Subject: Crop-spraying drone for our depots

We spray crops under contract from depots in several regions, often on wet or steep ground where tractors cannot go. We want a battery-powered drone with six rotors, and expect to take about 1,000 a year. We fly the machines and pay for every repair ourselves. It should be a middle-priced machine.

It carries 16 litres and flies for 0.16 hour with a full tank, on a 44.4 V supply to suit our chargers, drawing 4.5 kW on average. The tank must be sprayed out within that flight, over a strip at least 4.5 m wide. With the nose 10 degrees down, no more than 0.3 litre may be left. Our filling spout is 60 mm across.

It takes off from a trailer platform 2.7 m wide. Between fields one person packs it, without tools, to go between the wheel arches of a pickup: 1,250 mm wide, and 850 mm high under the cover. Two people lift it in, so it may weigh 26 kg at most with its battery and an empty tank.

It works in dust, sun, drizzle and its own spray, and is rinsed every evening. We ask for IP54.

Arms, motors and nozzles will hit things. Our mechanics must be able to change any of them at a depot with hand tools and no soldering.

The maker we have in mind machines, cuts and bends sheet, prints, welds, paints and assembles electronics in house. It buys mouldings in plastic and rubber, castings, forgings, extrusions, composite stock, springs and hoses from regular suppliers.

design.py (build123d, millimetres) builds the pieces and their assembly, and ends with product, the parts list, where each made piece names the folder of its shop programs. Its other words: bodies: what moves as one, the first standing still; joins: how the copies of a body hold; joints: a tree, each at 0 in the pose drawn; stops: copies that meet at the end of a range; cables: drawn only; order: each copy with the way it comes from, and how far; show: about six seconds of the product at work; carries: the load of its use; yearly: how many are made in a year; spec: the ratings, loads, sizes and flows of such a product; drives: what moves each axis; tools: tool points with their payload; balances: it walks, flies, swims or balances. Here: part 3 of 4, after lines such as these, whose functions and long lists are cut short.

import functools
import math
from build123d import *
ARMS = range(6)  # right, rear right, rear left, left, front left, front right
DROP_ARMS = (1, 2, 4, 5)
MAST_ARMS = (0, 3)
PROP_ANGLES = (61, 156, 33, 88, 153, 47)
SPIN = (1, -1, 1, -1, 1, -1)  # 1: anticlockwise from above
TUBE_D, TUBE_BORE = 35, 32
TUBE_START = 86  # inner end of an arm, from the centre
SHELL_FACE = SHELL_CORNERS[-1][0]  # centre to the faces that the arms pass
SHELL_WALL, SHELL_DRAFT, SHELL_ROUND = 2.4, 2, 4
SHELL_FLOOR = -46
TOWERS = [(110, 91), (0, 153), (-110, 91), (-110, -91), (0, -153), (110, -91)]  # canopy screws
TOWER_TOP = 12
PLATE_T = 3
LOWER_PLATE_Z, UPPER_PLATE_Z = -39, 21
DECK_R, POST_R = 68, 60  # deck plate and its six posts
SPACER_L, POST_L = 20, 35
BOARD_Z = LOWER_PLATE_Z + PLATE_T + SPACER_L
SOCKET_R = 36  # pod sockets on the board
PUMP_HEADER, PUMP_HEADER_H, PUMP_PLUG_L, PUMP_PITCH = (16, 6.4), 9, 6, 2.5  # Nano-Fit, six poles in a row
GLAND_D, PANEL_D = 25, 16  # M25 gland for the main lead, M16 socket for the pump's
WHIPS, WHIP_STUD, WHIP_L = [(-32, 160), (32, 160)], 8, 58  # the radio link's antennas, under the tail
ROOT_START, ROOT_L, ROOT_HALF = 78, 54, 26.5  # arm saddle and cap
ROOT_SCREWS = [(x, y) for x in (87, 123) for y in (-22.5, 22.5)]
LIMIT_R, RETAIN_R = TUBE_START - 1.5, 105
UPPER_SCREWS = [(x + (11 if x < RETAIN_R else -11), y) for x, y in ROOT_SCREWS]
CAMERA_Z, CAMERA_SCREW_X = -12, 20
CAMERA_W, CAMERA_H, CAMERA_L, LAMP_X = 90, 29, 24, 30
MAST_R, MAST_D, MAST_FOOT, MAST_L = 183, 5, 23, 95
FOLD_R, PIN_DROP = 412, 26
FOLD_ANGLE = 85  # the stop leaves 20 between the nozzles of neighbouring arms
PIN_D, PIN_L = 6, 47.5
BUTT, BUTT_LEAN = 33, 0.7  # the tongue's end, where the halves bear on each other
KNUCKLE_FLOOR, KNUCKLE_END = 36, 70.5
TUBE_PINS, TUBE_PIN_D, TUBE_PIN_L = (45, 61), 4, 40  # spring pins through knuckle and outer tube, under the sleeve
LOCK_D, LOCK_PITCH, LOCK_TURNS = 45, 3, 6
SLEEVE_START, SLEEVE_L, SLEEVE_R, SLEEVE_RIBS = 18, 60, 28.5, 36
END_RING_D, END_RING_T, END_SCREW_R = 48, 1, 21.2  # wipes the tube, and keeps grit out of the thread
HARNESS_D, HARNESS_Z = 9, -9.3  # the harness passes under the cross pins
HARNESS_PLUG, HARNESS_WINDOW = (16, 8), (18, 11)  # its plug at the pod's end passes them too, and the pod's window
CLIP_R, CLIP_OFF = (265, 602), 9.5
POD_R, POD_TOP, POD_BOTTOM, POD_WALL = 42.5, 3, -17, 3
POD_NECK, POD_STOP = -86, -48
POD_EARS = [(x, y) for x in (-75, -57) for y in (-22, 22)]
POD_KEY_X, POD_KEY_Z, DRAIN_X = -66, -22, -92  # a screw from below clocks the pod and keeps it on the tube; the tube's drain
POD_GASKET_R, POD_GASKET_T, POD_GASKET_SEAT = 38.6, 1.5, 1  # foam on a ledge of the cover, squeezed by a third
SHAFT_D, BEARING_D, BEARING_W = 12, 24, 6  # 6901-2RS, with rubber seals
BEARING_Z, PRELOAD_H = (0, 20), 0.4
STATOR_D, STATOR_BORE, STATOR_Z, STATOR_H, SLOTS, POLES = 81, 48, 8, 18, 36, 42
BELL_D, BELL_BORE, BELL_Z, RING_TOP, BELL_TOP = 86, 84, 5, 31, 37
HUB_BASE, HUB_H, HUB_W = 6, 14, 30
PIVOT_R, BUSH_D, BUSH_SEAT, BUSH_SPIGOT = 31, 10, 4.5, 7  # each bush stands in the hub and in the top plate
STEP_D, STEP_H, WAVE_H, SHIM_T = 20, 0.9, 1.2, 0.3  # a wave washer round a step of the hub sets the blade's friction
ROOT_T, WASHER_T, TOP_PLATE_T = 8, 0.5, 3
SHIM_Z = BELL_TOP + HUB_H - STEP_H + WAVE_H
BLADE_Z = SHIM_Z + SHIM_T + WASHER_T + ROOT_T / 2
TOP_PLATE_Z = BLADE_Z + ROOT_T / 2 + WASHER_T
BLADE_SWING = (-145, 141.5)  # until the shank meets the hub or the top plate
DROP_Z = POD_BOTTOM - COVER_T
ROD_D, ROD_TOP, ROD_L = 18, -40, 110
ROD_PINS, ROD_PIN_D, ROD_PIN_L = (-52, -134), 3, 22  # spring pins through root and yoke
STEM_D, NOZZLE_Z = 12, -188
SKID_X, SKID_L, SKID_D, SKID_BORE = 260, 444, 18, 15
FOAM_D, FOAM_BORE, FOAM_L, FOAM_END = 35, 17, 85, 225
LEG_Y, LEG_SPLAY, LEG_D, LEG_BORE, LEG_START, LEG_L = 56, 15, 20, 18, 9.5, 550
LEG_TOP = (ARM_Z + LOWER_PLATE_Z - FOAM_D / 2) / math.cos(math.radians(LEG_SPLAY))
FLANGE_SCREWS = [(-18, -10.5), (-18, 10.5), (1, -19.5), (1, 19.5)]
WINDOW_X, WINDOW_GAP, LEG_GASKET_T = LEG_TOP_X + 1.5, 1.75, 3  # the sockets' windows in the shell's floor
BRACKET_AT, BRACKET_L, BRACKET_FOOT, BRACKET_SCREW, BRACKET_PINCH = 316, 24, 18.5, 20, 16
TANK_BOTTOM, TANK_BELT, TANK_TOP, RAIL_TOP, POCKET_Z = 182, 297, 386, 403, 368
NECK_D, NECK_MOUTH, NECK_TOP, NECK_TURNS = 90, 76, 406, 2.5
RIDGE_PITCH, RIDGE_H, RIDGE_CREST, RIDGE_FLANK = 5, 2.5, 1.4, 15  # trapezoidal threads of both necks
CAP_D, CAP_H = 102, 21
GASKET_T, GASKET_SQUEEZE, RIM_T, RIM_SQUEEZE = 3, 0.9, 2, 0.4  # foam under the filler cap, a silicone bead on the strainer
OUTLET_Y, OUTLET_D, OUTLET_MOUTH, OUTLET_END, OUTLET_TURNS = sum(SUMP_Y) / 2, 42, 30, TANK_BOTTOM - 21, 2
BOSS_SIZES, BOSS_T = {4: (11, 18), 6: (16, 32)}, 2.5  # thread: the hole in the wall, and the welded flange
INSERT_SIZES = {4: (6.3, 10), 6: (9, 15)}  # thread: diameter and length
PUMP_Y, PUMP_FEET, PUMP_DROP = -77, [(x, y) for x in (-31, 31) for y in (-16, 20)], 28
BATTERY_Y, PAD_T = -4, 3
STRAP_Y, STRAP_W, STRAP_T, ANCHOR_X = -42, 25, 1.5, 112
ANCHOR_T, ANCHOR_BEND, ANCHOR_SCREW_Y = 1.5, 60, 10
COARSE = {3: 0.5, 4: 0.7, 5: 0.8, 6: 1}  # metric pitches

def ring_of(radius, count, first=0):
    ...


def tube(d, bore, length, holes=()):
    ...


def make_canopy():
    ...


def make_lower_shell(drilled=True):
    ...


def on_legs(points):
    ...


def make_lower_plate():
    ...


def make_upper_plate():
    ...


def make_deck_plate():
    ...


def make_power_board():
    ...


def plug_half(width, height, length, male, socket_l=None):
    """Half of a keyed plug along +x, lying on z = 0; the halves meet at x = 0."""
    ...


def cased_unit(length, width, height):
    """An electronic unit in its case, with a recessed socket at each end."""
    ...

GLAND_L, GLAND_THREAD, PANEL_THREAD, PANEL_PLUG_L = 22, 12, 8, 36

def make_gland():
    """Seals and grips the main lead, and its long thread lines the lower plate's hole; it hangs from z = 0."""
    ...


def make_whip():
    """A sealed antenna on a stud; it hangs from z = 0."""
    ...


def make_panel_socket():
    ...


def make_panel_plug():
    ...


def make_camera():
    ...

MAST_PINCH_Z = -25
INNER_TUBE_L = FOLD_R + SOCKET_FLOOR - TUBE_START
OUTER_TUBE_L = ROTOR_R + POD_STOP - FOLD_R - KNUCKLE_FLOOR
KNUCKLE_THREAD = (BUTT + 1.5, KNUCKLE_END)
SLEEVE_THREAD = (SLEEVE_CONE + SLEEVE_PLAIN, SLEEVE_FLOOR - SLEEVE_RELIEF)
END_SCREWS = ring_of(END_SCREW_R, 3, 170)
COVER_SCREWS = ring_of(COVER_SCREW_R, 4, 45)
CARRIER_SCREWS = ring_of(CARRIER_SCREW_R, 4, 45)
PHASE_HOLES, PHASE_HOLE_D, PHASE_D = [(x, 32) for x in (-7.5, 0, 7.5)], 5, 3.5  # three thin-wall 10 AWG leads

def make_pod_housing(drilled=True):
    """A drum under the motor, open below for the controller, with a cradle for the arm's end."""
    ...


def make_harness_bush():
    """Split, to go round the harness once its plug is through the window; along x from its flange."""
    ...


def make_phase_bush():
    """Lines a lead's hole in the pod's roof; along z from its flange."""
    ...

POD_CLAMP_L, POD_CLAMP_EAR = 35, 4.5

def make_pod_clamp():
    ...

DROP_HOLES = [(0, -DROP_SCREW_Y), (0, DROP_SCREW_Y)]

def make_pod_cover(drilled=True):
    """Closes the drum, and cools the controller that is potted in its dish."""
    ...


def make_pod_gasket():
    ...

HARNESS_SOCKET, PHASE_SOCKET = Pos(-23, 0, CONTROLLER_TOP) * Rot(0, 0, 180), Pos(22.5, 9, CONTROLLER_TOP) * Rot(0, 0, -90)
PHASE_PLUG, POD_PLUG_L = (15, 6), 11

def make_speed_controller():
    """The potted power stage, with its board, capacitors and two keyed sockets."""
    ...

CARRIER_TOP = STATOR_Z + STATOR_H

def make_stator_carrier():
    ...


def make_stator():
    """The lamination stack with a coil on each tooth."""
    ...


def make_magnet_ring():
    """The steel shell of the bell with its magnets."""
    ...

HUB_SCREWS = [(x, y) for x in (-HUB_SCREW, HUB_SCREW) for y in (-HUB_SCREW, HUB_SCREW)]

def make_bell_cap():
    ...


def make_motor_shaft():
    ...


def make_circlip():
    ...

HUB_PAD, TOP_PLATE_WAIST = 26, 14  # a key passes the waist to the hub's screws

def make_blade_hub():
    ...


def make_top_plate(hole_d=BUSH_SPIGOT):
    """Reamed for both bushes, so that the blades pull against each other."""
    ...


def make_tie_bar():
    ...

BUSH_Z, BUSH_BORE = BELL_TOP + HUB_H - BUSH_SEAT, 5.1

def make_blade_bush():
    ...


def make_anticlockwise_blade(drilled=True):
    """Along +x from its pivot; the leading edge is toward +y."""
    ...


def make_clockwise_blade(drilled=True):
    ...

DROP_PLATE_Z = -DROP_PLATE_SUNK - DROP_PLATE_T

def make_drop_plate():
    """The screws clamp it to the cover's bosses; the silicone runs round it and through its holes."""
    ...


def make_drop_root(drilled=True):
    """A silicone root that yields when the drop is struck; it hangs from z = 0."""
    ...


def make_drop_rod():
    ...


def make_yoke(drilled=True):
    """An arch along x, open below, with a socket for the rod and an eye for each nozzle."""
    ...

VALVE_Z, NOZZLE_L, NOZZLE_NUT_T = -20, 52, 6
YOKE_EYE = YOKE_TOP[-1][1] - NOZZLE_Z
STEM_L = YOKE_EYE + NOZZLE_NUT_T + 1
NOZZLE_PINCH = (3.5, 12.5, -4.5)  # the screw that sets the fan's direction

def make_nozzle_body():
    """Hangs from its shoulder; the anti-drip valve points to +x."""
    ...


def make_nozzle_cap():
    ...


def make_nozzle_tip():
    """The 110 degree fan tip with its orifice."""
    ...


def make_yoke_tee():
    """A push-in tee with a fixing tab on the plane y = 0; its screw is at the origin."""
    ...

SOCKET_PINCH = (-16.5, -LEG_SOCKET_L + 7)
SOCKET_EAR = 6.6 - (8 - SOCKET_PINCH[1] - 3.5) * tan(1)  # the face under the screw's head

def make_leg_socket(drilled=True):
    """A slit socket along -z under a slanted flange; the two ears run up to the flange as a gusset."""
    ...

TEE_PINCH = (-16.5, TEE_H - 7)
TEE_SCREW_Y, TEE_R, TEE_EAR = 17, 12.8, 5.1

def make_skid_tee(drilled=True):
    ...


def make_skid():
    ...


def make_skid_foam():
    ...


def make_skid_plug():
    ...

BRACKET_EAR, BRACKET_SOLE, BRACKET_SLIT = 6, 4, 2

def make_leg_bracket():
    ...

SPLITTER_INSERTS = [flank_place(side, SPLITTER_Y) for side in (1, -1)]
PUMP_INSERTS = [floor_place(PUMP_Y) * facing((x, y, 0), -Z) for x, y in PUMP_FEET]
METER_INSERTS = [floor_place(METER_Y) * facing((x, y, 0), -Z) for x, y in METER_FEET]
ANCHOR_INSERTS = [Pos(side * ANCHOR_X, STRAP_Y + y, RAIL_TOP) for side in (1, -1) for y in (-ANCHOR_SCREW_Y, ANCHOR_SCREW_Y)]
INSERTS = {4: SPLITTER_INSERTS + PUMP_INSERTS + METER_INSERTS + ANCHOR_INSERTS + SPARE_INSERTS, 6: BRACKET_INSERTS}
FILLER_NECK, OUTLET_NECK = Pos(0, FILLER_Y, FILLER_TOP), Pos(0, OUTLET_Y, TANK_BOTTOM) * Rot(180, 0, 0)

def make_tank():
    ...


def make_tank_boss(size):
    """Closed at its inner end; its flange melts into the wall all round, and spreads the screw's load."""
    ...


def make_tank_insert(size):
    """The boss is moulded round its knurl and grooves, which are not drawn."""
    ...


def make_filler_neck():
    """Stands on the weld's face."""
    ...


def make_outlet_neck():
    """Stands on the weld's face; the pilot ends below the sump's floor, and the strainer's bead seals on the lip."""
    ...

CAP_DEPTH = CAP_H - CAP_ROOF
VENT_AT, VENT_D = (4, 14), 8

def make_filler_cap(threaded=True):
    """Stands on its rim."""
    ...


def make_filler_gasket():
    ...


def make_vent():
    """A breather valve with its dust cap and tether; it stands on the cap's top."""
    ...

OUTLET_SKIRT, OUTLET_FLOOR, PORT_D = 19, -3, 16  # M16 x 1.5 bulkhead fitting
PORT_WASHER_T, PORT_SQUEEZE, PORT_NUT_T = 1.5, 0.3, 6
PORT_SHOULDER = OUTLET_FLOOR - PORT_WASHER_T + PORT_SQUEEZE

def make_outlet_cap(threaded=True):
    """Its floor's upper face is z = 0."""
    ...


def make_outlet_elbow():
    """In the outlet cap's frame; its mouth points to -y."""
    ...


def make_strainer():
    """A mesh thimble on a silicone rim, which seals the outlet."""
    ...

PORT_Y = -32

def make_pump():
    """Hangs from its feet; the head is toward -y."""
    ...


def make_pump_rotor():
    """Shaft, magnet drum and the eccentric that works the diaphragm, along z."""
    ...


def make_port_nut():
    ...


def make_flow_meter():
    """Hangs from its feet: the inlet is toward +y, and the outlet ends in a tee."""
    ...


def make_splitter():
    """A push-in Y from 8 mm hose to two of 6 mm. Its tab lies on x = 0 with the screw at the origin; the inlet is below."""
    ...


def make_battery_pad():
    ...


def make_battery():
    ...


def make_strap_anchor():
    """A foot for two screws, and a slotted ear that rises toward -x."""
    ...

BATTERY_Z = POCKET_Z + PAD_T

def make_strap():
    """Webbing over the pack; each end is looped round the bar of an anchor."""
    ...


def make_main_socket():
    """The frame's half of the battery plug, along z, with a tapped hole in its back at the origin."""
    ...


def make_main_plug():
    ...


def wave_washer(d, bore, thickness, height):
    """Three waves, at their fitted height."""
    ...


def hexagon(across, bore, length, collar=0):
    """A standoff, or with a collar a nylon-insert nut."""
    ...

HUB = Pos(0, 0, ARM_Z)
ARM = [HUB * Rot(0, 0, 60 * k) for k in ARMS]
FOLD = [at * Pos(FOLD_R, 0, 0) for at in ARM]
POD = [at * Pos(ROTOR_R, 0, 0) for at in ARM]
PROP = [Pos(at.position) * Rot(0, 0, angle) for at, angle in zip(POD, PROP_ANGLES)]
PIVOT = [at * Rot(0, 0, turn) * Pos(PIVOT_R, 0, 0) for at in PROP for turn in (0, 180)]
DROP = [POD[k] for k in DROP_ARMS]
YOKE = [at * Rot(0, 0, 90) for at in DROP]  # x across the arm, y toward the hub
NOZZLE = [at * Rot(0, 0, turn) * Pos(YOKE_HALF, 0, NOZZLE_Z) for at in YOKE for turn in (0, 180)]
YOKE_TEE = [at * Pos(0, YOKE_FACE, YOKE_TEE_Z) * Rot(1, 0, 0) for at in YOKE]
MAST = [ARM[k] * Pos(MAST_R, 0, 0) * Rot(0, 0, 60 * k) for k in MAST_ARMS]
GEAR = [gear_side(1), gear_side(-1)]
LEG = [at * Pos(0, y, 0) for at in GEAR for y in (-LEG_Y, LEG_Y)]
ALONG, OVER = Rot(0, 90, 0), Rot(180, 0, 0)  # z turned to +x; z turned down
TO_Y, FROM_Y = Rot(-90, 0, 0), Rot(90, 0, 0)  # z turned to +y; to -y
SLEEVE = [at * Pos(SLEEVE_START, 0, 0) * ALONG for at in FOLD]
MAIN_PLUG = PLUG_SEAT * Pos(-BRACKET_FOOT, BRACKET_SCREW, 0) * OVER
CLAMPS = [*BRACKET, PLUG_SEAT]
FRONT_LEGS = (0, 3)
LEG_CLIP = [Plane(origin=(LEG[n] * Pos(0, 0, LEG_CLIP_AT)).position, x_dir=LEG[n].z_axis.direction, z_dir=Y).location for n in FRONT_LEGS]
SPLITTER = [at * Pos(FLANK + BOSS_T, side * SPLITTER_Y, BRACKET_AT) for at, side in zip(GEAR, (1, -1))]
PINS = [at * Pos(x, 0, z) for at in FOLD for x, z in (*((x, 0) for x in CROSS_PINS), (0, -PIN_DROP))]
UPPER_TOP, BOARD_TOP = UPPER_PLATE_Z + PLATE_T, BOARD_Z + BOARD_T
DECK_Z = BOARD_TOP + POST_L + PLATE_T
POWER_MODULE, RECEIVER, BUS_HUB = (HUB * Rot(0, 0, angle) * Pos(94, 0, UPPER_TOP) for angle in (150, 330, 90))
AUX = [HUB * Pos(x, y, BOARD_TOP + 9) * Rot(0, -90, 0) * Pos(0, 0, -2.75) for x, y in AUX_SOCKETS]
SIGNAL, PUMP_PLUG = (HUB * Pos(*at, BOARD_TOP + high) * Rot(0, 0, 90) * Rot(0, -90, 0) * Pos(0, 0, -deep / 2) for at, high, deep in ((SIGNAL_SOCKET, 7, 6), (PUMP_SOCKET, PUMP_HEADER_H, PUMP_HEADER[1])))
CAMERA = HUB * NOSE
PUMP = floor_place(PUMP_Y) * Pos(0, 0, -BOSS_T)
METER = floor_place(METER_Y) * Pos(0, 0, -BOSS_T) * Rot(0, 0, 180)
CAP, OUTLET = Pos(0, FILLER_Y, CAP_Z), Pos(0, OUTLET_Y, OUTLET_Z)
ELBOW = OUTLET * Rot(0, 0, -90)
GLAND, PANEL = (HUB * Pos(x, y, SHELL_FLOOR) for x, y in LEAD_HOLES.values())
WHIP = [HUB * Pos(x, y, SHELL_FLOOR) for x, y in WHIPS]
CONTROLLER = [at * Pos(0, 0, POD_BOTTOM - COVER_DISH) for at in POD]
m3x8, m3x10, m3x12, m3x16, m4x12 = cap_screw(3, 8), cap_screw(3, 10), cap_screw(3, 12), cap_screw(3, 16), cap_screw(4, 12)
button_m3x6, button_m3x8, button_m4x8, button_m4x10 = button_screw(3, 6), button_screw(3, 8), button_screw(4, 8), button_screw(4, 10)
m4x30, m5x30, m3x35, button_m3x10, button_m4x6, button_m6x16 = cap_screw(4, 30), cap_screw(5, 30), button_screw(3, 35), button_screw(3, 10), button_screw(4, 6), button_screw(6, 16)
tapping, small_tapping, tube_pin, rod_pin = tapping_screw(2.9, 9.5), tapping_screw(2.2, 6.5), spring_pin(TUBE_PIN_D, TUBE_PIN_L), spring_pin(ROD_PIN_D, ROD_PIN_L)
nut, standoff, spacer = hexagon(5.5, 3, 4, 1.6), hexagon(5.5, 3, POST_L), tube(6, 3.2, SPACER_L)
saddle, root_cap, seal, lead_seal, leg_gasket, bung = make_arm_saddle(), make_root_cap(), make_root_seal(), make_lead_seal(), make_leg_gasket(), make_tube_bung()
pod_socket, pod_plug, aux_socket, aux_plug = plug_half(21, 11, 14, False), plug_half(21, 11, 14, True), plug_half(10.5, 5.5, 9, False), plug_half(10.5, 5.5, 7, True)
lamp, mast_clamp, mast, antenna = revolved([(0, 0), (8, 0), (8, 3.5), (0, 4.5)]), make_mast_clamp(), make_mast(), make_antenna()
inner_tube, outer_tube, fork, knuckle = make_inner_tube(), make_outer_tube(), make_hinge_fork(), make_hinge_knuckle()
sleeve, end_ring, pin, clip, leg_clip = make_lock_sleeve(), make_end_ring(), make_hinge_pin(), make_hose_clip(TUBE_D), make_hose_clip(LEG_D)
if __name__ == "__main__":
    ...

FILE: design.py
    harness_bush, phase_bush, harness_plug, phase_plug = make_harness_bush(), make_phase_bush(), plug_half(*HARNESS_PLUG, POD_PLUG_L, True, 9), plug_half(*PHASE_PLUG, POD_PLUG_L, True, 9)
    housing, pod_clamp, cover, pod_gasket, controller = make_pod_housing(), make_pod_clamp(), make_pod_cover(), make_pod_gasket(), make_speed_controller()
    carrier, stator, magnet_ring, bell_cap, shaft, circlip = make_stator_carrier(), make_stator(), make_magnet_ring(), make_bell_cap(), make_motor_shaft(), make_circlip()
    inner_ring, outer_ring, preload = tube(15.8, SHAFT_D, BEARING_W), tube(BEARING_D, 16.4, BEARING_W), wave_washer(15.6, 12.3, 0.2, PRELOAD_H)
    blade_hub, top_plate, tie_bar, bush, washer = make_blade_hub(), make_top_plate(), make_tie_bar(), make_blade_bush(), tube(HUB_PAD, BUSH_D + 0.2, WASHER_T)
    friction_spring, shim, bolt_washer = wave_washer(HUB_PAD - 0.4, STEP_D + 0.4, 0.4, WAVE_H), tube(HUB_PAD, BUSH_D + 0.2, SHIM_T), tube(10, 5.3, 1)
    anticlockwise, clockwise = make_anticlockwise_blade(), make_clockwise_blade()
    drop_root, drop_plate, rod, yoke, yoke_tee = make_drop_root(), make_drop_plate(), make_drop_rod(), make_yoke(), make_yoke_tee()
    nozzle, nozzle_cap, tip, nozzle_nut = make_nozzle_body(), make_nozzle_cap(), make_nozzle_tip(), hexagon(15, STEM_D, NOZZLE_NUT_T)
    whip, whip_nut = make_whip(), hexagon(11, WHIP_STUD, 3)
    leg_socket, leg, tee, skid, foam, skid_plug, bracket = make_leg_socket(), tube(LEG_D, LEG_BORE, LEG_L), make_skid_tee(), make_skid(), make_skid_foam(), make_skid_plug(), make_leg_bracket()
    boss, insert, bracket_boss, bracket_insert = make_tank_boss(4), make_tank_insert(4), make_tank_boss(6), make_tank_insert(6)
    splitter, anchor, port_nut = make_splitter(), make_strap_anchor(), make_port_nut()

    assembly = Compound(children=[
        HUB * Pos(0, 0, LOWER_PLATE_Z) * make_lower_plate(),  # Lower plate-1
        HUB * Pos(0, 0, UPPER_PLATE_Z) * make_upper_plate(),  # Upper plate-1
        HUB * Pos(0, 0, DECK_Z - PLATE_T) * make_deck_plate(),  # Deck plate-1
        HUB * make_lower_shell(),  # Lower shell-1
        HUB * make_canopy(),  # Canopy-1
        *[HUB * Pos(x, y, TOWER_TOP - SHELL_WALL) * OVER * tapping for x, y in TOWERS],  # Canopy screw
        GLAND * make_gland(),  # Cable gland-1
        GLAND * Pos(0, 0, SHELL_WALL) * hexagon(30, GLAND_D, 4),  # Gland nut-1
        PANEL * make_panel_socket(),  # Panel socket-1
        PANEL * Pos(0, 0, SHELL_WALL) * hexagon(19, PANEL_D, 3),  # Panel nut-1
        PANEL * make_panel_plug(),  # Panel plug-1
        *[at * whip for at in WHIP],  # Link antenna
        *[at * Pos(0, 0, SHELL_WALL) * whip_nut for at in WHIP],  # Antenna nut
        *[at * Pos(ROOT_START, 0, 0) * OVER * saddle for at in ARM],  # Arm saddle
        *[at * Pos(x, y, LOWER_PLATE_Z) * OVER * button_m4x10 for at in ARM for x, y in ROOT_SCREWS],  # Saddle screw
        *[at * Pos(ROOT_START, 0, 0) * root_cap for at in ARM],  # Root cap
        *[at * Pos(x, y, UPPER_PLATE_Z) * m4x30 for at in ARM for x, y in ROOT_SCREWS],  # Root screw
        *[at * Pos(x, y, UPPER_TOP) * button_m4x10 for at in ARM for x, y in UPPER_SCREWS],  # Upper plate screw

        *[at * Pos(r, 0, UPPER_PLATE_Z) * button_m3x6 for at in ARM for r in (LIMIT_R, RETAIN_R)],  # Tube stop screw
        *[ARM[k] * Pos(SHELL_FACE, 0, 0) * ALONG * seal for k in DROP_ARMS],  # Root seal
        *[ARM[k] * Pos(SHELL_FACE, 0, 0) * ALONG * Rot(0, 0, turn) * lead_seal for k, turn in zip(MAST_ARMS, (-90, 90))],  # Lead seal
        *[HUB * Pos(x, y, BOARD_Z - SPACER_L) * spacer for x, y in ring_of(POST_R, 6, 30)],  # Board spacer
        *[HUB * Pos(x, y, BOARD_TOP) * standoff for x, y in ring_of(POST_R, 6, 30)],  # Deck post
        *[HUB * Pos(x, y, LOWER_PLATE_Z - SHELL_WALL) * OVER * m3x35 for x, y in ring_of(POST_R, 6, 30)],  # Post screw
        *[HUB * Pos(x, y, DECK_Z) * m3x10 for x, y in ring_of(POST_R, 6, 30)],  # Deck screw
        HUB * Pos(0, 0, BOARD_Z) * make_power_board(),  # Power board-1
        *[at * Pos(SOCKET_R + 7, 0, BOARD_TOP) * pod_socket for at in ARM],  # Pod socket
        *[at * Pos(SOCKET_R + 7, 0, BOARD_TOP) * pod_plug for at in ARM],  # Pod plug
        *[at * aux_socket for at in AUX],  # Small socket
        *[at * aux_plug for at in AUX],  # Small plug
        SIGNAL * plug_half(22, 6, 7, False),  # Signal socket-1
        SIGNAL * plug_half(22, 6, 5, True),  # Signal plug-1
        PUMP_PLUG * plug_half(*PUMP_HEADER, PUMP_HEADER_H, False),  # Pump socket-1
        PUMP_PLUG * plug_half(*PUMP_HEADER, PUMP_PLUG_L, True, PUMP_HEADER_H),  # Pump plug-1
        HUB * Pos(0, 0, DECK_Z) * cased_unit(72, 46, 18),  # Flight controller-1
        POWER_MODULE * cased_unit(42, 32, 12),  # Power module-1
        RECEIVER * cased_unit(42, 32, 11),  # Receiver-1
        BUS_HUB * cased_unit(36, 30, 9),  # Bus hub-1
        CAMERA * make_camera(),  # Camera-1
        *[CAMERA * Pos(side * LAMP_X, 4 - CAMERA_L, 0) * FROM_Y * lamp for side in (-1, 1)],  # Head lamp
        *[CAMERA * Pos(side * CAMERA_SCREW_X, SHELL_WALL, 0) * TO_Y * button_m3x8 for side in (-1, 1)],  # Camera screw
        *[at * mast_clamp for at in MAST],  # Mast clamp
        *[at * Pos(0, -4, MAST_PINCH_Z) * FROM_Y * m3x12 for at in MAST],  # Mast screw
        *[at * Pos(0, 4, MAST_PINCH_Z) * TO_Y * nut for at in MAST],  # Mast nut
        *[at * Pos(0, 0, MAST_FOOT) * mast for at in MAST],  # Mast
        *[at * Pos(0, 0, MAST_FOOT + MAST_L) * antenna for at in MAST],  # Antenna

        *[at * Pos(TUBE_START, 0, 0) * ALONG * inner_tube for at in ARM],  # Inner tube
        *[at * bung for k in ARMS for at in (ARM[k] * Pos(TUBE_START, 0, 0), POD[k] * Pos(POD_STOP - 1.5, 0, 0) * Rot(0, 0, 180))],  # Tube bung
        *[at * fork for at in FOLD],  # Hinge fork
        *[at * knuckle for at in FOLD],  # Hinge knuckle
        *[at * Pos(0, -PIN_L / 2, 0) * FROM_Y * pin for at in PINS],  # Hinge pin
        *[at * Pos(0, PIN_L / 2, 0) * TO_Y * button_m4x8 for at in PINS],  # Pin screw
        *[at * sleeve for at in SLEEVE],  # Lock sleeve
        *[at * Pos(0, 0, SLEEVE_L) * end_ring for at in SLEEVE],  # End ring
        *[at * Pos(x, y, SLEEVE_L + END_RING_T) * small_tapping for at in SLEEVE for x, y in END_SCREWS],  # End ring screw
        *[at * Pos(KNUCKLE_FLOOR, 0, 0) * ALONG * outer_tube for at in FOLD],  # Outer tube
        *[at * Pos(x, 0, 0) * TO_Y * tube_pin for at in FOLD for x in TUBE_PINS],  # Tube pin
        *[ARM[k] * Pos(r, 0, 0) * clip for k in DROP_ARMS for r in CLIP_R],  # Hose clip

        *[at * housing for at in POD],  # Pod housing
        *[at * Pos(POD_STOP, 0, HARNESS_Z) * harness_bush for at in POD],  # Harness bush
        *[at * Pos(x, y, POD_TOP) * OVER * phase_bush for at in POD for x, y in PHASE_HOLES],  # Phase bush
        *[at * Pos(POD_NECK, 0, 0) * pod_clamp for at in POD],  # Pod clamp
        *[at * Pos(x, y, POD_CLAMP_EAR) * m3x10 for at in POD for x, y in POD_EARS],  # Pod clamp screw
        *[at * Pos(POD_KEY_X, 0, POD_KEY_Z) * OVER * button_m4x6 for at in POD],  # Pod locating screw
        *[at * Pos(0, 0, POD_BOTTOM) * cover for at in POD],  # Pod cover
        *[at * Pos(0, 0, POD_BOTTOM - POD_GASKET_SEAT) * pod_gasket for at in POD],  # Pod gasket
        *[at * Pos(x, y, DROP_Z) * OVER * button_m3x10 for at in POD for x, y in COVER_SCREWS],  # Cover screw
        *[at * controller for at in CONTROLLER],  # Speed controller
        *[at * HARNESS_SOCKET * harness_plug for at in CONTROLLER],  # Harness plug
        *[at * PHASE_SOCKET * phase_plug for at in CONTROLLER],  # Phase plug
        *[at * carrier for at in POD],  # Stator carrier
        *[at * Pos(x, y, POD_TOP - POD_WALL) * OVER * m3x10 for at in POD for x, y in CARRIER_SCREWS],  # Carrier screw
        *[at * Pos(0, 0, STATOR_Z) * stator for at in POD],  # Stator
        *[at * Pos(0, 0, z) * outer_ring for at in POD for z in BEARING_Z],  # Bearing outer ring
        *[at * Pos(0, 0, z) * inner_ring for at in POD for z in BEARING_Z],  # Bearing inner ring
        *[at * Pos(0, 0, CARRIER_TOP) * preload for at in PROP],  # Bearing spring
        *[at * shaft for at in PROP],  # Motor shaft
        *[at * Pos(0, 0, -1) * circlip for at in PROP],  # Circlip
        *[at * Pos(0, 0, BELL_Z) * magnet_ring for at in PROP],  # Magnet ring
        *[at * bell_cap for at in PROP],  # Bell cap
        *[at * Pos(0, 0, BELL_TOP) * blade_hub for at in PROP],  # Blade hub
        *[at * Pos(x, y, BELL_TOP + HUB_BASE) * m3x12 for at in PROP for x, y in HUB_SCREWS],  # Hub screw
        *[at * Pos(0, 0, BUSH_Z) * bush for at in PIVOT],  # Blade bush
        *[at * Pos(0, 0, SHIM_Z - WAVE_H) * friction_spring for at in PIVOT],  # Blade spring
        *[at * Pos(0, 0, SHIM_Z) * shim for at in PIVOT],  # Blade shim
        *[at * Pos(0, 0, z) * washer for at in PIVOT for z in (SHIM_Z + SHIM_T, TOP_PLATE_Z - WASHER_T)],  # Blade washer
        *[at * Pos(0, 0, BLADE_Z) * anticlockwise for n, at in enumerate(PIVOT) if SPIN[n // 2] > 0],  # Anticlockwise blade
        *[at * Pos(0, 0, BLADE_Z) * clockwise for n, at in enumerate(PIVOT) if SPIN[n // 2] < 0],  # Clockwise blade
        *[at * Pos(0, 0, TOP_PLATE_Z) * top_plate for at in PROP],  # Top plate
        *[at * Pos(0, 0, TOP_PLATE_Z + TOP_PLATE_T) * tie_bar for at in PROP],  # Tie bar
        *[at * Pos(0, 0, TOP_PLATE_Z + 2 * TOP_PLATE_T) * bolt_washer for at in PIVOT],  # Bolt washer
        *[at * Pos(0, 0, TOP_PLATE_Z + 2 * TOP_PLATE_T + 1) * m5x30 for at in PIVOT],  # Blade bolt

        *[at * Pos(0, 0, DROP_Z) * drop_root for at in DROP],  # Drop root
        *[at * Pos(0, 0, DROP_Z + DROP_PLATE_Z) * drop_plate for at in DROP],  # Drop plate
        *[at * Pos(x, y, DROP_Z + DROP_PLATE_Z) * OVER * m3x8 for at in DROP for x, y in DROP_HOLES],  # Drop screw
        *[at * Pos(0, 0, ROD_TOP - ROD_L) * rod for at in DROP],  # Drop rod
        *[at * Pos(0, 0, z) * TO_Y * rod_pin for at in DROP for z in ROD_PINS],  # Rod pin
        *[at * yoke for at in YOKE],  # Yoke
        *[at * yoke_tee for at in YOKE_TEE],  # Yoke tee
        *[at * Pos(0, 3, 0) * TO_Y * tapping for at in YOKE_TEE],  # Yoke tee screw
        *[at * nozzle for at in NOZZLE],  # Nozzle body
        *[at * Pos(NOZZLE_PINCH) * ALONG * button_m3x6 for at in NOZZLE],  # Nozzle screw
        *[at * Pos(0, 0, -39) * nozzle_cap for at in NOZZLE],  # Nozzle cap
        *[at * Pos(0, 0, -NOZZLE_L) * tip for at in NOZZLE],  # Nozzle tip
        *[at * Pos(0, 0, YOKE_EYE) * nozzle_nut for at in NOZZLE],  # Nozzle nut

        *[at * Pos(0, 0, LEG_TOP) * leg_socket for at in LEG],  # Leg socket
        *[HUB * Rot(0, 0, turn) * Pos(WINDOW_X, y, SHELL_FLOOR) * leg_gasket for turn in (0, 180) for y in (-LEG_Y, LEG_Y)],  # Leg gasket
        *[HUB * Pos(x, y, LOWER_PLATE_Z + PLATE_T) * button_m4x8 for x, y in on_legs(FLANGE_SCREWS)],  # Leg socket screw
        *[at * Pos(SOCKET_PINCH[0], -SOCKET_EAR, LEG_TOP + SOCKET_PINCH[1]) * FROM_Y * m4x12 for at in LEG],  # Leg pinch screw
        *[at * Pos(0, 0, LEG_START) * leg for at in LEG],  # Leg
        *[at * leg_clip for at in LEG_CLIP],  # Leg hose clip
        *[at * tee for at in LEG],  # Skid tee
        *[at * Pos(TEE_PINCH[0], -TEE_EAR, TEE_PINCH[1]) * FROM_Y * m3x16 for at in LEG],  # Tee pinch screw
        *[at * Pos(TEE_PINCH[0], TEE_EAR, TEE_PINCH[1]) * TO_Y * nut for at in LEG],  # Tee nut
        *[at * Pos(-TEE_R, y, 0) * Rot(0, -90, 0) * tapping for at in LEG for y in (-TEE_SCREW_Y, TEE_SCREW_Y)],  # Skid screw
        *[at * Pos(0, -SKID_L / 2, 0) * TO_Y * skid for at in GEAR],  # Skid
        *[at * turn * Pos(0, 0, FOAM_END - FOAM_L) * foam for at in GEAR for turn in (FROM_Y, TO_Y)],  # Skid foam
        *[at * turn * Pos(0, 0, SKID_L / 2) * skid_plug for at in GEAR for turn in (FROM_Y, TO_Y)],  # Skid plug
        *[at * bracket for at in CLAMPS],  # Leg bracket
        *[at * Pos(BRACKET_PINCH, -BRACKET_EAR, 0) * FROM_Y * m4x12 for at in CLAMPS],  # Bracket pinch screw
        *[at * Pos(BRACKET_SOLE - BRACKET_FOOT, BRACKET_SCREW, 0) * ALONG * button_m6x16 for at in CLAMPS],  # Bracket screw

        Pos(0, 0, 0) * make_tank(),  # Tank-1
        FILLER_NECK * make_filler_neck(),  # Filler neck-1
        OUTLET_NECK * make_outlet_neck(),  # Outlet neck-1
        *[at * boss for at in INSERTS[4]],  # Tank boss
        *[at * insert for at in INSERTS[4]],  # Tank insert
        *[at * bracket_boss for at in INSERTS[6]],  # Bracket boss
        *[at * bracket_insert for at in INSERTS[6]],  # Bracket insert
        CAP * make_filler_cap(),  # Filler cap-1
        CAP * Pos(0, 0, CAP_DEPTH - GASKET_T) * make_filler_gasket(),  # Filler gasket-1
        CAP * Pos(*VENT_AT, CAP_H - 0.8) * Rot(0, 0, -58) * make_vent(),  # Vent-1
        OUTLET * make_outlet_cap(),  # Outlet cap-1
        OUTLET * make_strainer(),  # Strainer-1
        ELBOW * make_outlet_elbow(),  # Outlet elbow-1
        ELBOW * Pos(0, 0, PORT_SHOULDER) * tube(22, PORT_D, PORT_WASHER_T),  # Outlet washer-1
        ELBOW * hexagon(20, PORT_D, PORT_NUT_T),  # Outlet nut-1
        PUMP * make_pump(),  # Pump-1
        PUMP * Pos(0, 0, -PUMP_DROP) * TO_Y * make_pump_rotor(),  # Pump rotor-1
        *[PUMP * Pos(side * 34, PORT_Y, -PUMP_DROP) * Rot(0, 90 * side, 0) * port_nut for side in (-1, 1)],  # Pump port nut
        METER * make_flow_meter(),  # Flow meter-1
        *[at * splitter for at in SPLITTER],  # Hose splitter
        *[at * Pos(0, 0, BOSS_T + 3) * button_m4x10 for at in SPLITTER_INSERTS + PUMP_INSERTS + METER_INSERTS],  # Tank screw
        *[Rot(0, 0, turn) * Pos(ANCHOR_X, STRAP_Y * side, RAIL_TOP + BOSS_T) * anchor for side, turn in ((1, 0), (-1, 180))],  # Strap anchor
        *[at * Pos(0, 0, BOSS_T + ANCHOR_T) * button_m4x8 for at in ANCHOR_INSERTS],  # Anchor screw
        Pos(0, BATTERY_Y, POCKET_Z) * make_battery_pad(),  # Battery pad-1
        Pos(0, BATTERY_Y, BATTERY_Z) * make_battery(),  # Battery-1
        Pos(0, STRAP_Y, 0) * make_strap(),  # Battery strap-1
        MAIN_PLUG * make_main_socket(),  # Main socket-1
        MAIN_PLUG * make_main_plug(),  # Main plug-1
    ])


# ================================================================ product
def of(piece, k=0, count=1):
    """The copies of a piece that belong to the k-th arm, drop or leg."""
    return [f"{piece}-{k * count + n + 1}" for n in range(count)]


def each(k, **counts):
    return [copy for piece, count in counts.items() for copy in of(piece.replace("_", " "), k, count)]


def point(at, x=0, y=0, z=0):
    return [round(v, 3) for v in (at * Pos(x, y, z)).position]


def way(at, x=0, y=0, z=0):
    return [round(v, 6) for v in (at * Pos(x, y, z)).position - at.position]


def put(copies, direction=None, travel=40, **more):
    return {"put": [copies] if isinstance(copies, str) else copies, **({"from": direction, "travel": travel} if direction else {}), **more}


def group(name, *steps):
    return {"group": name, "steps": list(steps)}


def made(folder, material, finish, **more):
    return {"folder": folder, "material": material, "finish": finish, **more}


def bought(name, material, finish, grams, **more):
    return {"bought": name, "material": material, "finish": finish, "grams": grams, **more}


def screw(name, finish="stainless steel"):
    return {"bought": name, "finish": finish}


def thread(male, d, pitch, start, end):
    return {"male": male, "d": d, "pitch": pitch, "from": list(start), "to": list(end)}


def carbon(d, bore, length):
    return bought(f"roll-wrapped carbon fibre tube {d} x {bore}, {length} long", "carbon fibre", "#222325 plastic", round(math.pi / 4 * (d * d - bore * bore) * length * 1.55e-3))


def blade(n):
    return f"{'Anticlockwise' if SPIN[n // 2] > 0 else 'Clockwise'} blade-{n // 4 * 2 + n % 2 + 1}"


def seal_of(k):
    return f"Root seal-{DROP_ARMS.index(k) + 1}" if k in DROP_ARMS else f"Lead seal-{MAST_ARMS.index(k) + 1}"


def drop_copies(k):
    if k not in DROP_ARMS:
        return []
    n = DROP_ARMS.index(k)
    return [f"Hose clip-{2 * n + 2}", *each(n, Drop_root=1, Drop_plate=1, Drop_screw=2, Drop_rod=1, Rod_pin=2, Yoke=1, Yoke_tee=1, Yoke_tee_screw=1, Nozzle_body=2, Nozzle_screw=2, Nozzle_cap=2, Nozzle_tip=2, Nozzle_nut=2)]


UP, DOWN, FORE, AFT = [0, 0, 1], [0, 0, -1], [0, -1, 0], [0, 1, 0]
UNLOCKED = 360 * LOCK_TURNS
NYLON, ALLOY, BLACK, ANODISED, PAINTED, RED, WHITE = "PA6-GF30", "aluminium 6061-T6", "#1d1d1f plastic", "#1c1c1e anodised aluminium", "#1c1c1e paint", "#c4142f paint", "#ececf0 plastic"
MOTOR = "frameless outrunner motor 8118, 100 rpm/V, 36 slots, 42 poles, 44.4 V, 34 A, 3 kW peak"
PUMP_NAME = "brushless pump motor 44.4 V 60 W with diaphragm head, 5 L/min, 3.5 bar, IP67, with driver and push-in elbows"
NOZZLE_NAME = "anti-drip spray nozzle with strainer, quarter-turn cap and 110-015 fan tip"
BOSS_NAME = {size: f"blind HDPE spin-weld tank boss, flange {flange}, with a moulded-in stainless insert M{size}" for size, (_, flange) in BOSS_SIZES.items()}
CAMERA_NAME = "FPV camera with two LED lamps, 12 to 60 V, 8 W"

pieces = {
    "Lower plate": made("lower_plate", "aluminium 7075-T6", ANODISED), "Upper plate": made("upper_plate", "aluminium 7075-T6", ANODISED),
    "Deck plate": made("deck_plate", "phenolic laminate", BLACK),  # it carries only the flight controller
    "Lower shell": made("lower_shell", "ABS", RED), "Canopy": made("canopy", "ABS", RED),
    "Arm saddle": made("arm_saddle", ALLOY, ANODISED), "Root cap": made("root_cap", ALLOY, ANODISED),
    "Root seal": made("root_seal", "rubber EPDM", "black rubber"), "Lead seal": made("lead_seal", "rubber EPDM", "black rubber"), "Leg gasket": made("leg_gasket", "foam", "black rubber"),
    "Power board": made("power_board", "FR4", "black plastic"),
    "Mast clamp": made("mast_clamp", NYLON, BLACK), "Mast": made("mast", ALLOY, ANODISED),
    "Hinge fork": made("hinge_fork", NYLON, BLACK),
    "Hinge knuckle": made("hinge_knuckle", NYLON, BLACK, threads=[thread(True, LOCK_D, LOCK_PITCH, (KNUCKLE_THREAD[1], 0, 0), (KNUCKLE_THREAD[0], 0, 0))]),
    "Lock sleeve": made("lock_sleeve", NYLON, BLACK, threads=[thread(False, LOCK_D, LOCK_PITCH, (0, 0, SLEEVE_THREAD[0]), (0, 0, SLEEVE_THREAD[1]))]),
    "End ring": made("end_ring", "PP", BLACK), "Hinge pin": made("hinge_pin", "stainless steel 304", "stainless steel"),
    "Pod housing": made("pod_housing", "aluminium A380", PAINTED), "Pod cover": made("pod_cover", "aluminium A380", PAINTED), "Pod clamp": made("pod_clamp", ALLOY, ANODISED), "Pod gasket": made("pod_gasket", "foam", "black rubber"),
    "Stator carrier": made("stator_carrier", ALLOY, ANODISED), "Bell cap": made("bell_cap", ALLOY, ANODISED), "Motor shaft": made("motor_shaft", "stainless steel 420", "stainless steel"),
    "Blade hub": made("blade_hub", ALLOY, ANODISED), "Top plate": made("top_plate", ALLOY, ANODISED), "Tie bar": made("tie_bar", ALLOY, ANODISED),
    "Blade bush": made("blade_bush", "stainless steel 303", "stainless steel"),
    "Anticlockwise blade": made("anticlockwise_blade", NYLON, "#2c2c2e plastic"), "Clockwise blade": made("clockwise_blade", NYLON, "#2c2c2e plastic"),
    "Drop root": made("drop_root", "silicone", "black rubber"), "Drop plate": made("drop_plate", "stainless steel 304", "stainless steel"), "Yoke": made("yoke", NYLON, BLACK),
    "Leg socket": made("leg_socket", "aluminium A380", PAINTED), "Skid tee": made("skid_tee", NYLON, BLACK), "Skid": made("skid", ALLOY, ANODISED),
    "Skid foam": made("skid_foam", "foam", "#333335 rubber"), "Leg bracket": made("leg_bracket", ALLOY, ANODISED),
    "Tank": made("tank", "HDPE", WHITE), "Filler neck": made("filler_neck", "HDPE", WHITE), "Outlet neck": made("outlet_neck", "HDPE", WHITE),
    "Filler cap": made("filler_cap", "PP", "#0a6be6 plastic"), "Outlet cap": made("outlet_cap", "PP", WHITE),
    "Filler gasket": made("filler_gasket", "foam", "white rubber"), "Battery pad": made("battery_pad", "rubber EPDM", "black rubber"),
    "Strap anchor": made("strap_anchor", "stainless steel 304", "stainless steel"),

    "Inner tube": carbon(TUBE_D, TUBE_BORE, INNER_TUBE_L), "Outer tube": carbon(TUBE_D, TUBE_BORE, OUTER_TUBE_L), "Leg": carbon(LEG_D, LEG_BORE, LEG_L), "Drop rod": carbon(ROD_D, ROD_D - 2, ROD_L),
    "Stator": bought(MOTOR, "electrical steel", "copper", 390), "Magnet ring": bought(MOTOR, "steel", PAINTED, 102),
    "Bearing outer ring": {"bought": "BEARING 6901"}, "Bearing inner ring": {"bought": "BEARING 6901"},  # the 2RS kind, sealed on both sides
    "Bearing spring": bought("wave spring washer 15.6 x 12.3 x 0.2, free height 0.9, 20 N at 0.4", "stainless steel", "stainless steel", 0.1, flexible=True),
    "Circlip": bought("shaft circlip DIN 471 12 x 1, groove 11.5 x 1.1", "spring steel", "blackened spring steel", 0.5),
    "Speed controller": bought("potted field-oriented speed controller, 12S, 80 A, with current limit and sockets", "FR4", "#1e5c34 plastic", 85),
    "Harness plug": bought("keyed cable plug 16 x 8 with two signal pins, 80 A peak", "PA6", "#e8b800 plastic", 4), "Phase plug": bought("keyed 3-pole motor cable plug, 80 A peak", "PA6", "#e8b800 plastic", 4),
    "Blade washer": bought("ptfe washer 10.2 x 26 x 0.5", "PTFE", "#3a3a3a plastic", 0.4), "Blade shim": bought("stainless shim washer 10.2 x 26 x 0.3", "stainless steel", "stainless steel", 1.1),
    "Blade spring": bought("wave spring washer 25.6 x 20.4 x 0.4, free height 1.8, 70 N at 1.2", "stainless steel", "stainless steel", 0.6, flexible=True),
    "Tube pin": bought("slotted spring pin ISO 8752 4 x 40, stainless", "stainless steel", "stainless steel", 2.4, flexible=True),
    "Rod pin": bought("slotted spring pin ISO 8752 3 x 22, stainless", "stainless steel", "stainless steel", 0.8, flexible=True),
    "Flight controller": bought("flight controller with inertial unit and barometer, 5 V 3 W", "aluminium", "dark grey paint", 90),
    "Power module": bought("power module 12S to 5 V 5 A, fused, with voltage sensing", "aluminium", "black paint", 40),
    "Receiver": bought("radio control and video link unit, 5 V 4 W", "aluminium", "black paint", 35), "Bus hub": bought("CAN bus hub module with six connectors, 5 V 0.5 W", "ABS", BLACK, 14),
    "Antenna": bought("satellite receiver and compass, 62 mm, with mast socket, 5 V", "ABS", "#f4f4f4 plastic", 45),
    "Link antenna": bought("2.4 GHz whip antenna, IP67, on an M8 stud, with coaxial lead and MMCX plug", "TPU", BLACK, 9, threads=[thread(True, WHIP_STUD, 0.75, (0, 0, PANEL_THREAD), (0, 0, 0))]),
    "Antenna nut": bought("panel lock nut M8 x 0.75", "brass", "nickel", 1.3, threads=[thread(False, WHIP_STUD, 0.75, (0, 0, 0), (0, 0, 3))]),
    "Camera": bought(CAMERA_NAME, "ABS", BLACK, 85, threads=[thread(False, 3, 0.5, (x, 0, 0), (x, -8, 0)) for x in (-CAMERA_SCREW_X, CAMERA_SCREW_X)]), "Head lamp": bought(CAMERA_NAME, "PC", "#f1edd2 plastic", 2),
    "Pod socket": bought("XT90 board socket with two signal pins, 90 A", "PA6", "#e8b800 plastic", 9), "Pod plug": bought("XT90 cable plug with two signal pins, 90 A", "PA6", "#e8b800 plastic", 9),
    "Small socket": bought("XT30 board socket, 15 A", "PA6", "#e8b800 plastic", 1), "Small plug": bought("XT30 cable plug, 15 A", "PA6", "#e8b800 plastic", 1),
    "Signal socket": bought("keyed 10-pole board header, 2 mm pitch", "PA6", "white plastic", 1), "Signal plug": bought("keyed 10-pole cable plug, 2 mm pitch", "PA6", "white plastic", 1),
    "Pump socket": bought("keyed 6-pole Nano-Fit board header, 2.5 mm pitch, 6.5 A", "PA6", "white plastic", 1), "Pump plug": bought("keyed 6-pole Nano-Fit cable plug, 2.5 mm pitch, 6.5 A", "PA6", "white plastic", 1),
    "Main socket": bought("anti-spark battery socket with 10 mm click-in contacts, 210 A, 420 A for 10 s, with an M6 insert", "PA6", BLACK, 40, threads=[thread(False, 6, 1, (0, 0, 0), (-14, 0, 0))]),
    "Main plug": bought("anti-spark battery cable plug with 10 mm contacts, 210 A, 420 A for 10 s", "PA6", "#d9a441 plastic", 42),
    "Battery": bought("lithium battery pack 12S 44.4 V 22 Ah 20C, with protection board, current sensing and thermistor", "ABS", "#c9ccd4 plastic", 5800),
    "Battery strap": bought("hook-and-loop battery strap 25 x 400", "fabric", "black fabric", 14),
    "Pump": bought(PUMP_NAME, "PA6", BLACK, 305, threads=[thread(True, 14, 1.5, (s * 46, PORT_Y, -PUMP_DROP), (s * 34, PORT_Y, -PUMP_DROP)) for s in (-1, 1)]),
    "Pump rotor": bought(PUMP_NAME, "steel", "steel", 71), "Pump port nut": bought(PUMP_NAME, "stainless steel", "stainless steel", 6, threads=[thread(False, 14, 1.5, (0, 0, 0), (0, 0, 12))]),
    "Flow meter": bought("turbine flow meter 0.3 to 6 L/min, 5 V, with push-in tee outlet", "acetal", BLACK, 40),
    "Hose splitter": bought("push-in reducing Y fitting, 8 mm hose to two of 6 mm, 10 bar", "PBT", "#1f2f6e plastic", 10), "Yoke tee": bought("push-in tee fitting, 6 mm hose, 10 bar", "PBT", BLACK, 7),
    "Nozzle body": bought(NOZZLE_NAME, "acetal", BLACK, 20, threads=[thread(True, STEM_D, 1, (0, 0, STEM_L), (0, 0, YOKE_EYE - 3)), thread(False, 3, 0.5, NOZZLE_PINCH, (-NOZZLE_PINCH[0], *NOZZLE_PINCH[1:]))]),
    "Nozzle cap": bought(NOZZLE_NAME, "acetal", "#14b583 plastic", 7), "Nozzle tip": bought(NOZZLE_NAME, "acetal", "#14b583 plastic", 1),
    "Vent": bought("tank breather valve with dust cap", "PP", "#b9d7f5 plastic", 3), "Strainer": bought("50-mesh tank strainer with silicone rim seal, 49 mm", "silicone", "white rubber", 6),
    "Tank boss": bought(BOSS_NAME[4], "HDPE", WHITE, 1.2), "Bracket boss": bought(BOSS_NAME[6], "HDPE", WHITE, 3.7),
    **{name: bought(BOSS_NAME[size], "stainless steel", "stainless steel", grams, threads=[thread(False, size, COARSE[size], (0, 0, BOSS_T), (0, 0, BOSS_T + 1.5 - INSERT_SIZES[size][1]))])
       for name, size, grams in (("Tank insert", 4, 1.6), ("Bracket insert", 6, 4.5))},
    "Hose clip": bought("cable tie with 8 mm hose loop, for 35 mm tube", "PA6", BLACK, 1.3), "Leg hose clip": bought("cable tie with 8 mm hose loop, for 20 mm tube", "PA6", BLACK, 1),
    "Skid plug": bought("rubber end plug for tube 18 x 1.5", "rubber", "black rubber", 1.5),
    "Cable gland": bought("cable gland M25 x 1.5, long thread, IP68, with an insert for two 8.5 mm cores", "PA6", BLACK, 13, threads=[thread(True, GLAND_D, 1.5, (0, 0, GLAND_THREAD), (0, 0, 0))]),
    "Gland nut": bought("gland lock nut M25 x 1.5", "brass", "nickel", 9, threads=[thread(False, GLAND_D, 1.5, (0, 0, 0), (0, 0, 4))]),
    "Panel socket": bought("keyed 6-pole panel socket M16 x 1, 5 A, IP67", "PA6", BLACK, 6, threads=[thread(True, PANEL_D, 1, (0, 0, PANEL_THREAD), (0, 0, 0))]),
    "Panel nut": bought("panel lock nut M16 x 1", "brass", "nickel", 3, threads=[thread(False, PANEL_D, 1, (0, 0, 0), (0, 0, 3))]),
    "Panel plug": bought("keyed 6-pole cable plug with locking ring, 5 A, IP67", "PA6", BLACK, 10),
    "Tube bung": bought("split rubber bung for a 32 mm bore, with a hole for 9 mm cable", "rubber", "black rubber", 7),
    "Phase bush": bought("flanged rubber cable bush for a 5 mm hole, 3.5 mm cable, 3 long", "rubber", "black rubber", 0.1),
    "Nozzle nut": bought("bulkhead nut M12 x 1", "acetal", BLACK, 1, threads=[thread(False, STEM_D, 1, (0, 0, 0), (0, 0, NOZZLE_NUT_T))]),
    "Outlet elbow": bought("swivelling push-in bulkhead elbow M16 x 1.5, 10 mm hose, 10 bar", "PBT", BLACK, 14, threads=[thread(True, PORT_D, 1.5, (0, 0, PORT_NUT_T + 1), (0, 0, OUTLET_FLOOR))]),

    "Outlet washer": bought("EPDM sealing washer 16 x 22 x 1.5", "rubber EPDM", "black rubber", 0.3),
    "Outlet nut": bought("bulkhead nut M16 x 1.5", "acetal", BLACK, 2, threads=[thread(False, PORT_D, 1.5, (0, 0, 0), (0, 0, PORT_NUT_T))]),
    "Harness bush": bought("split oval rubber grommet for an 18 x 11 opening, 9 mm cable", "rubber", "black rubber", 1.2),
    "Board spacer": bought("aluminium round spacer M3 x 20, plain, outside 6", "aluminium", "aluminium", 1.1),
    "Deck post": bought("hexagon standoff M3 x 35, female-female, 5.5 across flats, aluminium", "aluminium", "red paint", 1.9, threads=[thread(False, 3, 0.5, (0, 0, 0), (0, 0, POST_L))]),
    "Canopy screw": screw("TAPPING 2.9x9.5"), "Yoke tee screw": screw("TAPPING 2.9x9.5"), "Skid screw": screw("TAPPING 2.9x9.5"), "End ring screw": screw("TAPPING 2.2x6.5"),
    "Saddle screw": screw("ISO7380 M4x10"), "Root screw": screw("ISO4762 M4x30"), "Upper plate screw": screw("ISO7380 M4x10"), "Tube stop screw": screw("ISO7380 M3x6"), "Post screw": screw("ISO7380 M3x35"), "Deck screw": screw("ISO4762 M3x10"),
    "Camera screw": screw("ISO7380 M3x8"), "Mast screw": screw("ISO4762 M3x12"), "Mast nut": screw("ISO10511 M3"), "Pin screw": screw("ISO7380 M4x8"),
    "Pod clamp screw": screw("ISO4762 M3x10"), "Cover screw": screw("ISO7380 M3x10", "black paint"), "Carrier screw": screw("ISO4762 M3x10"), "Hub screw": screw("ISO4762 M3x12"), "Blade bolt": screw("ISO4762 M5x30"),
    "Bolt washer": screw("ISO7089 M5"), "Nozzle screw": screw("ISO7380 M3x6"), "Pod locating screw": screw("ISO7380 M4x6", "black paint"),
    "Drop screw": screw("ISO4762 M3x8"), "Leg socket screw": screw("ISO7380 M4x8"), "Leg pinch screw": screw("ISO4762 M4x12"),
    "Tee pinch screw": screw("ISO4762 M3x16"), "Tee nut": screw("ISO10511 M3"), "Bracket pinch screw": screw("ISO4762 M4x12"), "Bracket screw": screw("ISO7380 M6x16"),
    "Tank screw": screw("ISO7380 M4x10"), "Anchor screw": screw("ISO7380 M4x8"),
}

bodies = {"frame": [], "filler cap": ["Filler cap-1", "Filler gasket-1", "Vent-1"], "outlet cap": ["Outlet cap-1", "Strainer-1", "Outlet elbow-1", "Outlet washer-1", "Outlet nut-1"], "pump rotor": ["Pump rotor-1"]}
joints, stops, drives = [], [], []
BOSSES = each(0, Tank_boss=len(INSERTS[4]), Bracket_boss=len(INSERTS[6]))
# Every screw that goes into metal has medium threadlocker.
joins = [
    *([f"{unit}-1", f"{seat} plate-1", "glue"] for unit, seat in (("Flight controller", "Deck"), ("Power module", "Upper"), ("Receiver", "Upper"), ("Bus hub", "Upper"))),  # adhesive pads
    *([socket, "Power board-1", "solder"] for socket in each(0, Pod_socket=6, Small_socket=2, Signal_socket=1, Pump_socket=1)),
    *([plug, plug.replace("plug", "socket"), "press"] for plug in each(0, Pod_plug=6, Small_plug=2, Signal_plug=1, Pump_plug=1, Main_plug=1, Panel_plug=1)),  # held by their contacts, a latch or a locking ring
    *([copy, "Tank-1", "weld"] for copy in ("Filler neck-1", "Outlet neck-1", *BOSSES)),  # spin-welded; the tank is then flushed and tested for leaks
    ["Vent-1", "Filler cap-1", "snap"], ["Filler gasket-1", "Filler cap-1", "press"], ["Strainer-1", "Outlet cap-1", "press"], ["Battery pad-1", "Battery-1", "glue"],
    ["Battery strap-1", "Strap anchor-1", "tie"], ["Battery strap-1", "Strap anchor-2", "tie"], ["Battery strap-1", "Battery-1", "tie"],  # looped through and closed by hook and loop
    ["Leg bracket-5", "Leg-4", "clamp"], *([f"Leg hose clip-{n}", f"Leg-{leg + 1}", "tie"] for n, leg in enumerate(FRONT_LEGS, 1)),
]
for k in ARMS:
    n = k + 1
    bodies[f"outer arm {n}"] = drop_copies(k) + [f"Tube bung-{2 * n}"] + each(
        k, Hinge_knuckle=1, Outer_tube=1, Tube_pin=2, Pod_housing=1, Harness_bush=1, Phase_bush=3, Pod_clamp=1, Pod_clamp_screw=4, Pod_locating_screw=1, Pod_cover=1, Pod_gasket=1, Cover_screw=4,
        Speed_controller=1, Harness_plug=1, Phase_plug=1, Stator_carrier=1, Carrier_screw=4, Stator=1, Bearing_outer_ring=2)
    bodies[f"sleeve {n}"] = each(k, Lock_sleeve=1, End_ring=1, End_ring_screw=3)
    bodies[f"rotor {n}"] = each(k, Bell_cap=1, Magnet_ring=1, Motor_shaft=1, Circlip=1, Bearing_inner_ring=2, Bearing_spring=1, Blade_hub=1, Hub_screw=4,
                                Blade_bush=2, Blade_spring=2, Blade_shim=2, Blade_washer=4, Top_plate=1, Tie_bar=1, Bolt_washer=2, Blade_bolt=2)
    clear = {f"rotor {n}": (90 + 60 * k - PROP_ANGLES[k] + 90) % 180 - 90}  # the blades are turned across the arm before it folds
    joints += [
        {"name": f"fold {n}", "type": "hinge", "on": "frame", "moves": f"outer arm {n}", "at": point(FOLD[k], z=-PIN_DROP), "axis": way(FOLD[k], y=1), "range": [0, FOLD_ANGLE],
         "after": {f"lock {n}": UNLOCKED, **clear}, "holds_by": [f"Lock sleeve-{n}", f"Hinge fork-{n}"]},
        {"name": f"lock {n}", "type": "screw", "on": f"outer arm {n}", "moves": f"sleeve {n}", "at": point(FOLD[k], BUTT), "axis": way(FOLD[k], 1), "pitch": LOCK_PITCH, "range": [0, 360 * math.ceil((KNUCKLE_THREAD[1] - KNUCKLE_THREAD[0]) / LOCK_PITCH)], "comes_out": True},
        {"name": f"rotor {n}", "type": "hinge", "on": f"outer arm {n}", "moves": f"rotor {n}", "at": point(POD[k], z=BEARING_Z[1]), "axis": UP},
    ]
    stops += [{"joint": f"fold {n}", "at": end, "between": [f"Hinge knuckle-{n}", f"Hinge fork-{n}"]} for end in (0, FOLD_ANGLE)]
    drives += [{"joint": f"rotor {n}", "by": [f"Stator-{n}", f"Magnet ring-{n}"], "rated": 3.2, "peak": 6.4, "speed": 26400}]  # 0.095 N m an ampere; the speed without load
    joins += [[f"Inner tube-{n}", f"Root cap-{n}", "clamp"], [f"Inner tube-{n}", f"Arm saddle-{n}", "clamp"], [seal_of(k), f"Inner tube-{n}", "press"], [f"Tube bung-{2 * n - 1}", f"Inner tube-{n}", "press"],
              [f"Tube bung-{2 * n}", f"Outer tube-{n}", "press"], *([pin, f"{holder}-{n}", "press"] for pin in of("Tube pin", k, 2) for holder in ("Hinge knuckle", "Outer tube")),
              *([plug, f"Speed controller-{n}", "press"] for plug in each(k, Harness_plug=1, Phase_plug=1)), *([bush, f"Blade hub-{n}", "press"] for bush in of("Blade bush", k, 2)),
              [f"Inner tube-{n}", f"Hinge fork-{n}", "glue"], [f"Outer tube-{n}", f"Hinge knuckle-{n}", "glue"], [f"Outer tube-{n}", f"Pod clamp-{n}", "clamp"], [f"Outer tube-{n}", f"Pod housing-{n}", "clamp"],
              *([bush, f"Pod housing-{n}", "press"] for bush in each(k, Harness_bush=1, Phase_bush=3)), [f"Speed controller-{n}", f"Pod cover-{n}", "glue"], [f"Stator-{n}", f"Stator carrier-{n}", "glue"],
              [f"Magnet ring-{n}", f"Bell cap-{n}", "press"], [f"Motor shaft-{n}", f"Bell cap-{n}", "press"], [f"Circlip-{n}", f"Motor shaft-{n}", "snap"],
              *([ring, f"Stator carrier-{n}", "press"] for ring in of("Bearing outer ring", k, 2)),
              *([ring, f"Motor shaft-{n}", "press"] for ring in of("Bearing inner ring", k, 2))]  # a push fit, so that the bell comes off once the circlip is out
    for m, letter in ((2 * k, "a"), (2 * k + 1, "b")):
        bodies[f"blade {n}{letter}"] = [blade(m)]
        joints += [{"name": f"blade {n}{letter}", "type": "hinge", "on": f"rotor {n}", "moves": f"blade {n}{letter}", "at": point(PIVOT[m], z=BLADE_Z), "axis": [0, 0, SPIN[k]], "range": list(BLADE_SWING),
                    "holds_by": [f"Blade washer-{2 * m + 1}", blade(m)]}]
for n, k in enumerate(DROP_ARMS, 1):
    joins += [[f"Drop plate-{n}", f"Drop root-{n}", "overmould"], *([pin, f"Drop rod-{n}", "press"] for pin in of("Rod pin", n - 1, 2))]
    joins += [[f"Drop rod-{n}", f"Drop root-{n}", "press"]]  # the root is stretched over the rod, wet with silicone adhesive, and pinned
    joins += [[f"Drop rod-{n}", f"Yoke-{n}", "glue"], [f"Hose clip-{2 * n - 1}", f"Inner tube-{k + 1}", "tie"], [f"Hose clip-{2 * n}", f"Outer tube-{k + 1}", "tie"]]
for n in range(1, 5):
    joins += [[f"Leg-{n}", f"{collar}-{n}", "clamp"] for collar in ("Leg socket", "Skid tee", "Leg bracket")] + [[f"{end}-{n}", f"Skid-{(n + 1) // 2}", "press"] for end in ("Skid foam", "Skid plug")]
    joins += [[f"Leg gasket-{n}", "Lower shell-1", "press"]]
for n, k in enumerate(MAST_ARMS, 1):
    joins += [[f"Mast clamp-{n}", f"Inner tube-{k + 1}", "clamp"], [f"Mast-{n}", f"Mast clamp-{n}", "glue"], [f"Antenna-{n}", f"Mast-{n}", "glue"]]
joints += [{"name": "pump", "type": "hinge", "on": "frame", "moves": "pump rotor", "at": point(PUMP, z=-PUMP_DROP), "axis": way(PUMP, y=1)},
           {"name": "filler cap", "type": "screw", "on": "frame", "moves": "filler cap", "at": point(CAP), "axis": UP, "pitch": RIDGE_PITCH, "range": [0, 360 * (NECK_TURNS + 1)], "comes_out": True},
           {"name": "outlet cap", "type": "screw", "on": "frame", "moves": "outlet cap", "at": point(OUTLET), "axis": DOWN, "pitch": RIDGE_PITCH, "range": [0, 360 * (OUTLET_TURNS + 1)], "comes_out": True}]
drives += [{"joint": "pump", "by": ["Pump-1", "Pump rotor-1"], "rated": 0.15, "peak": 0.4, "speed": 18000}]
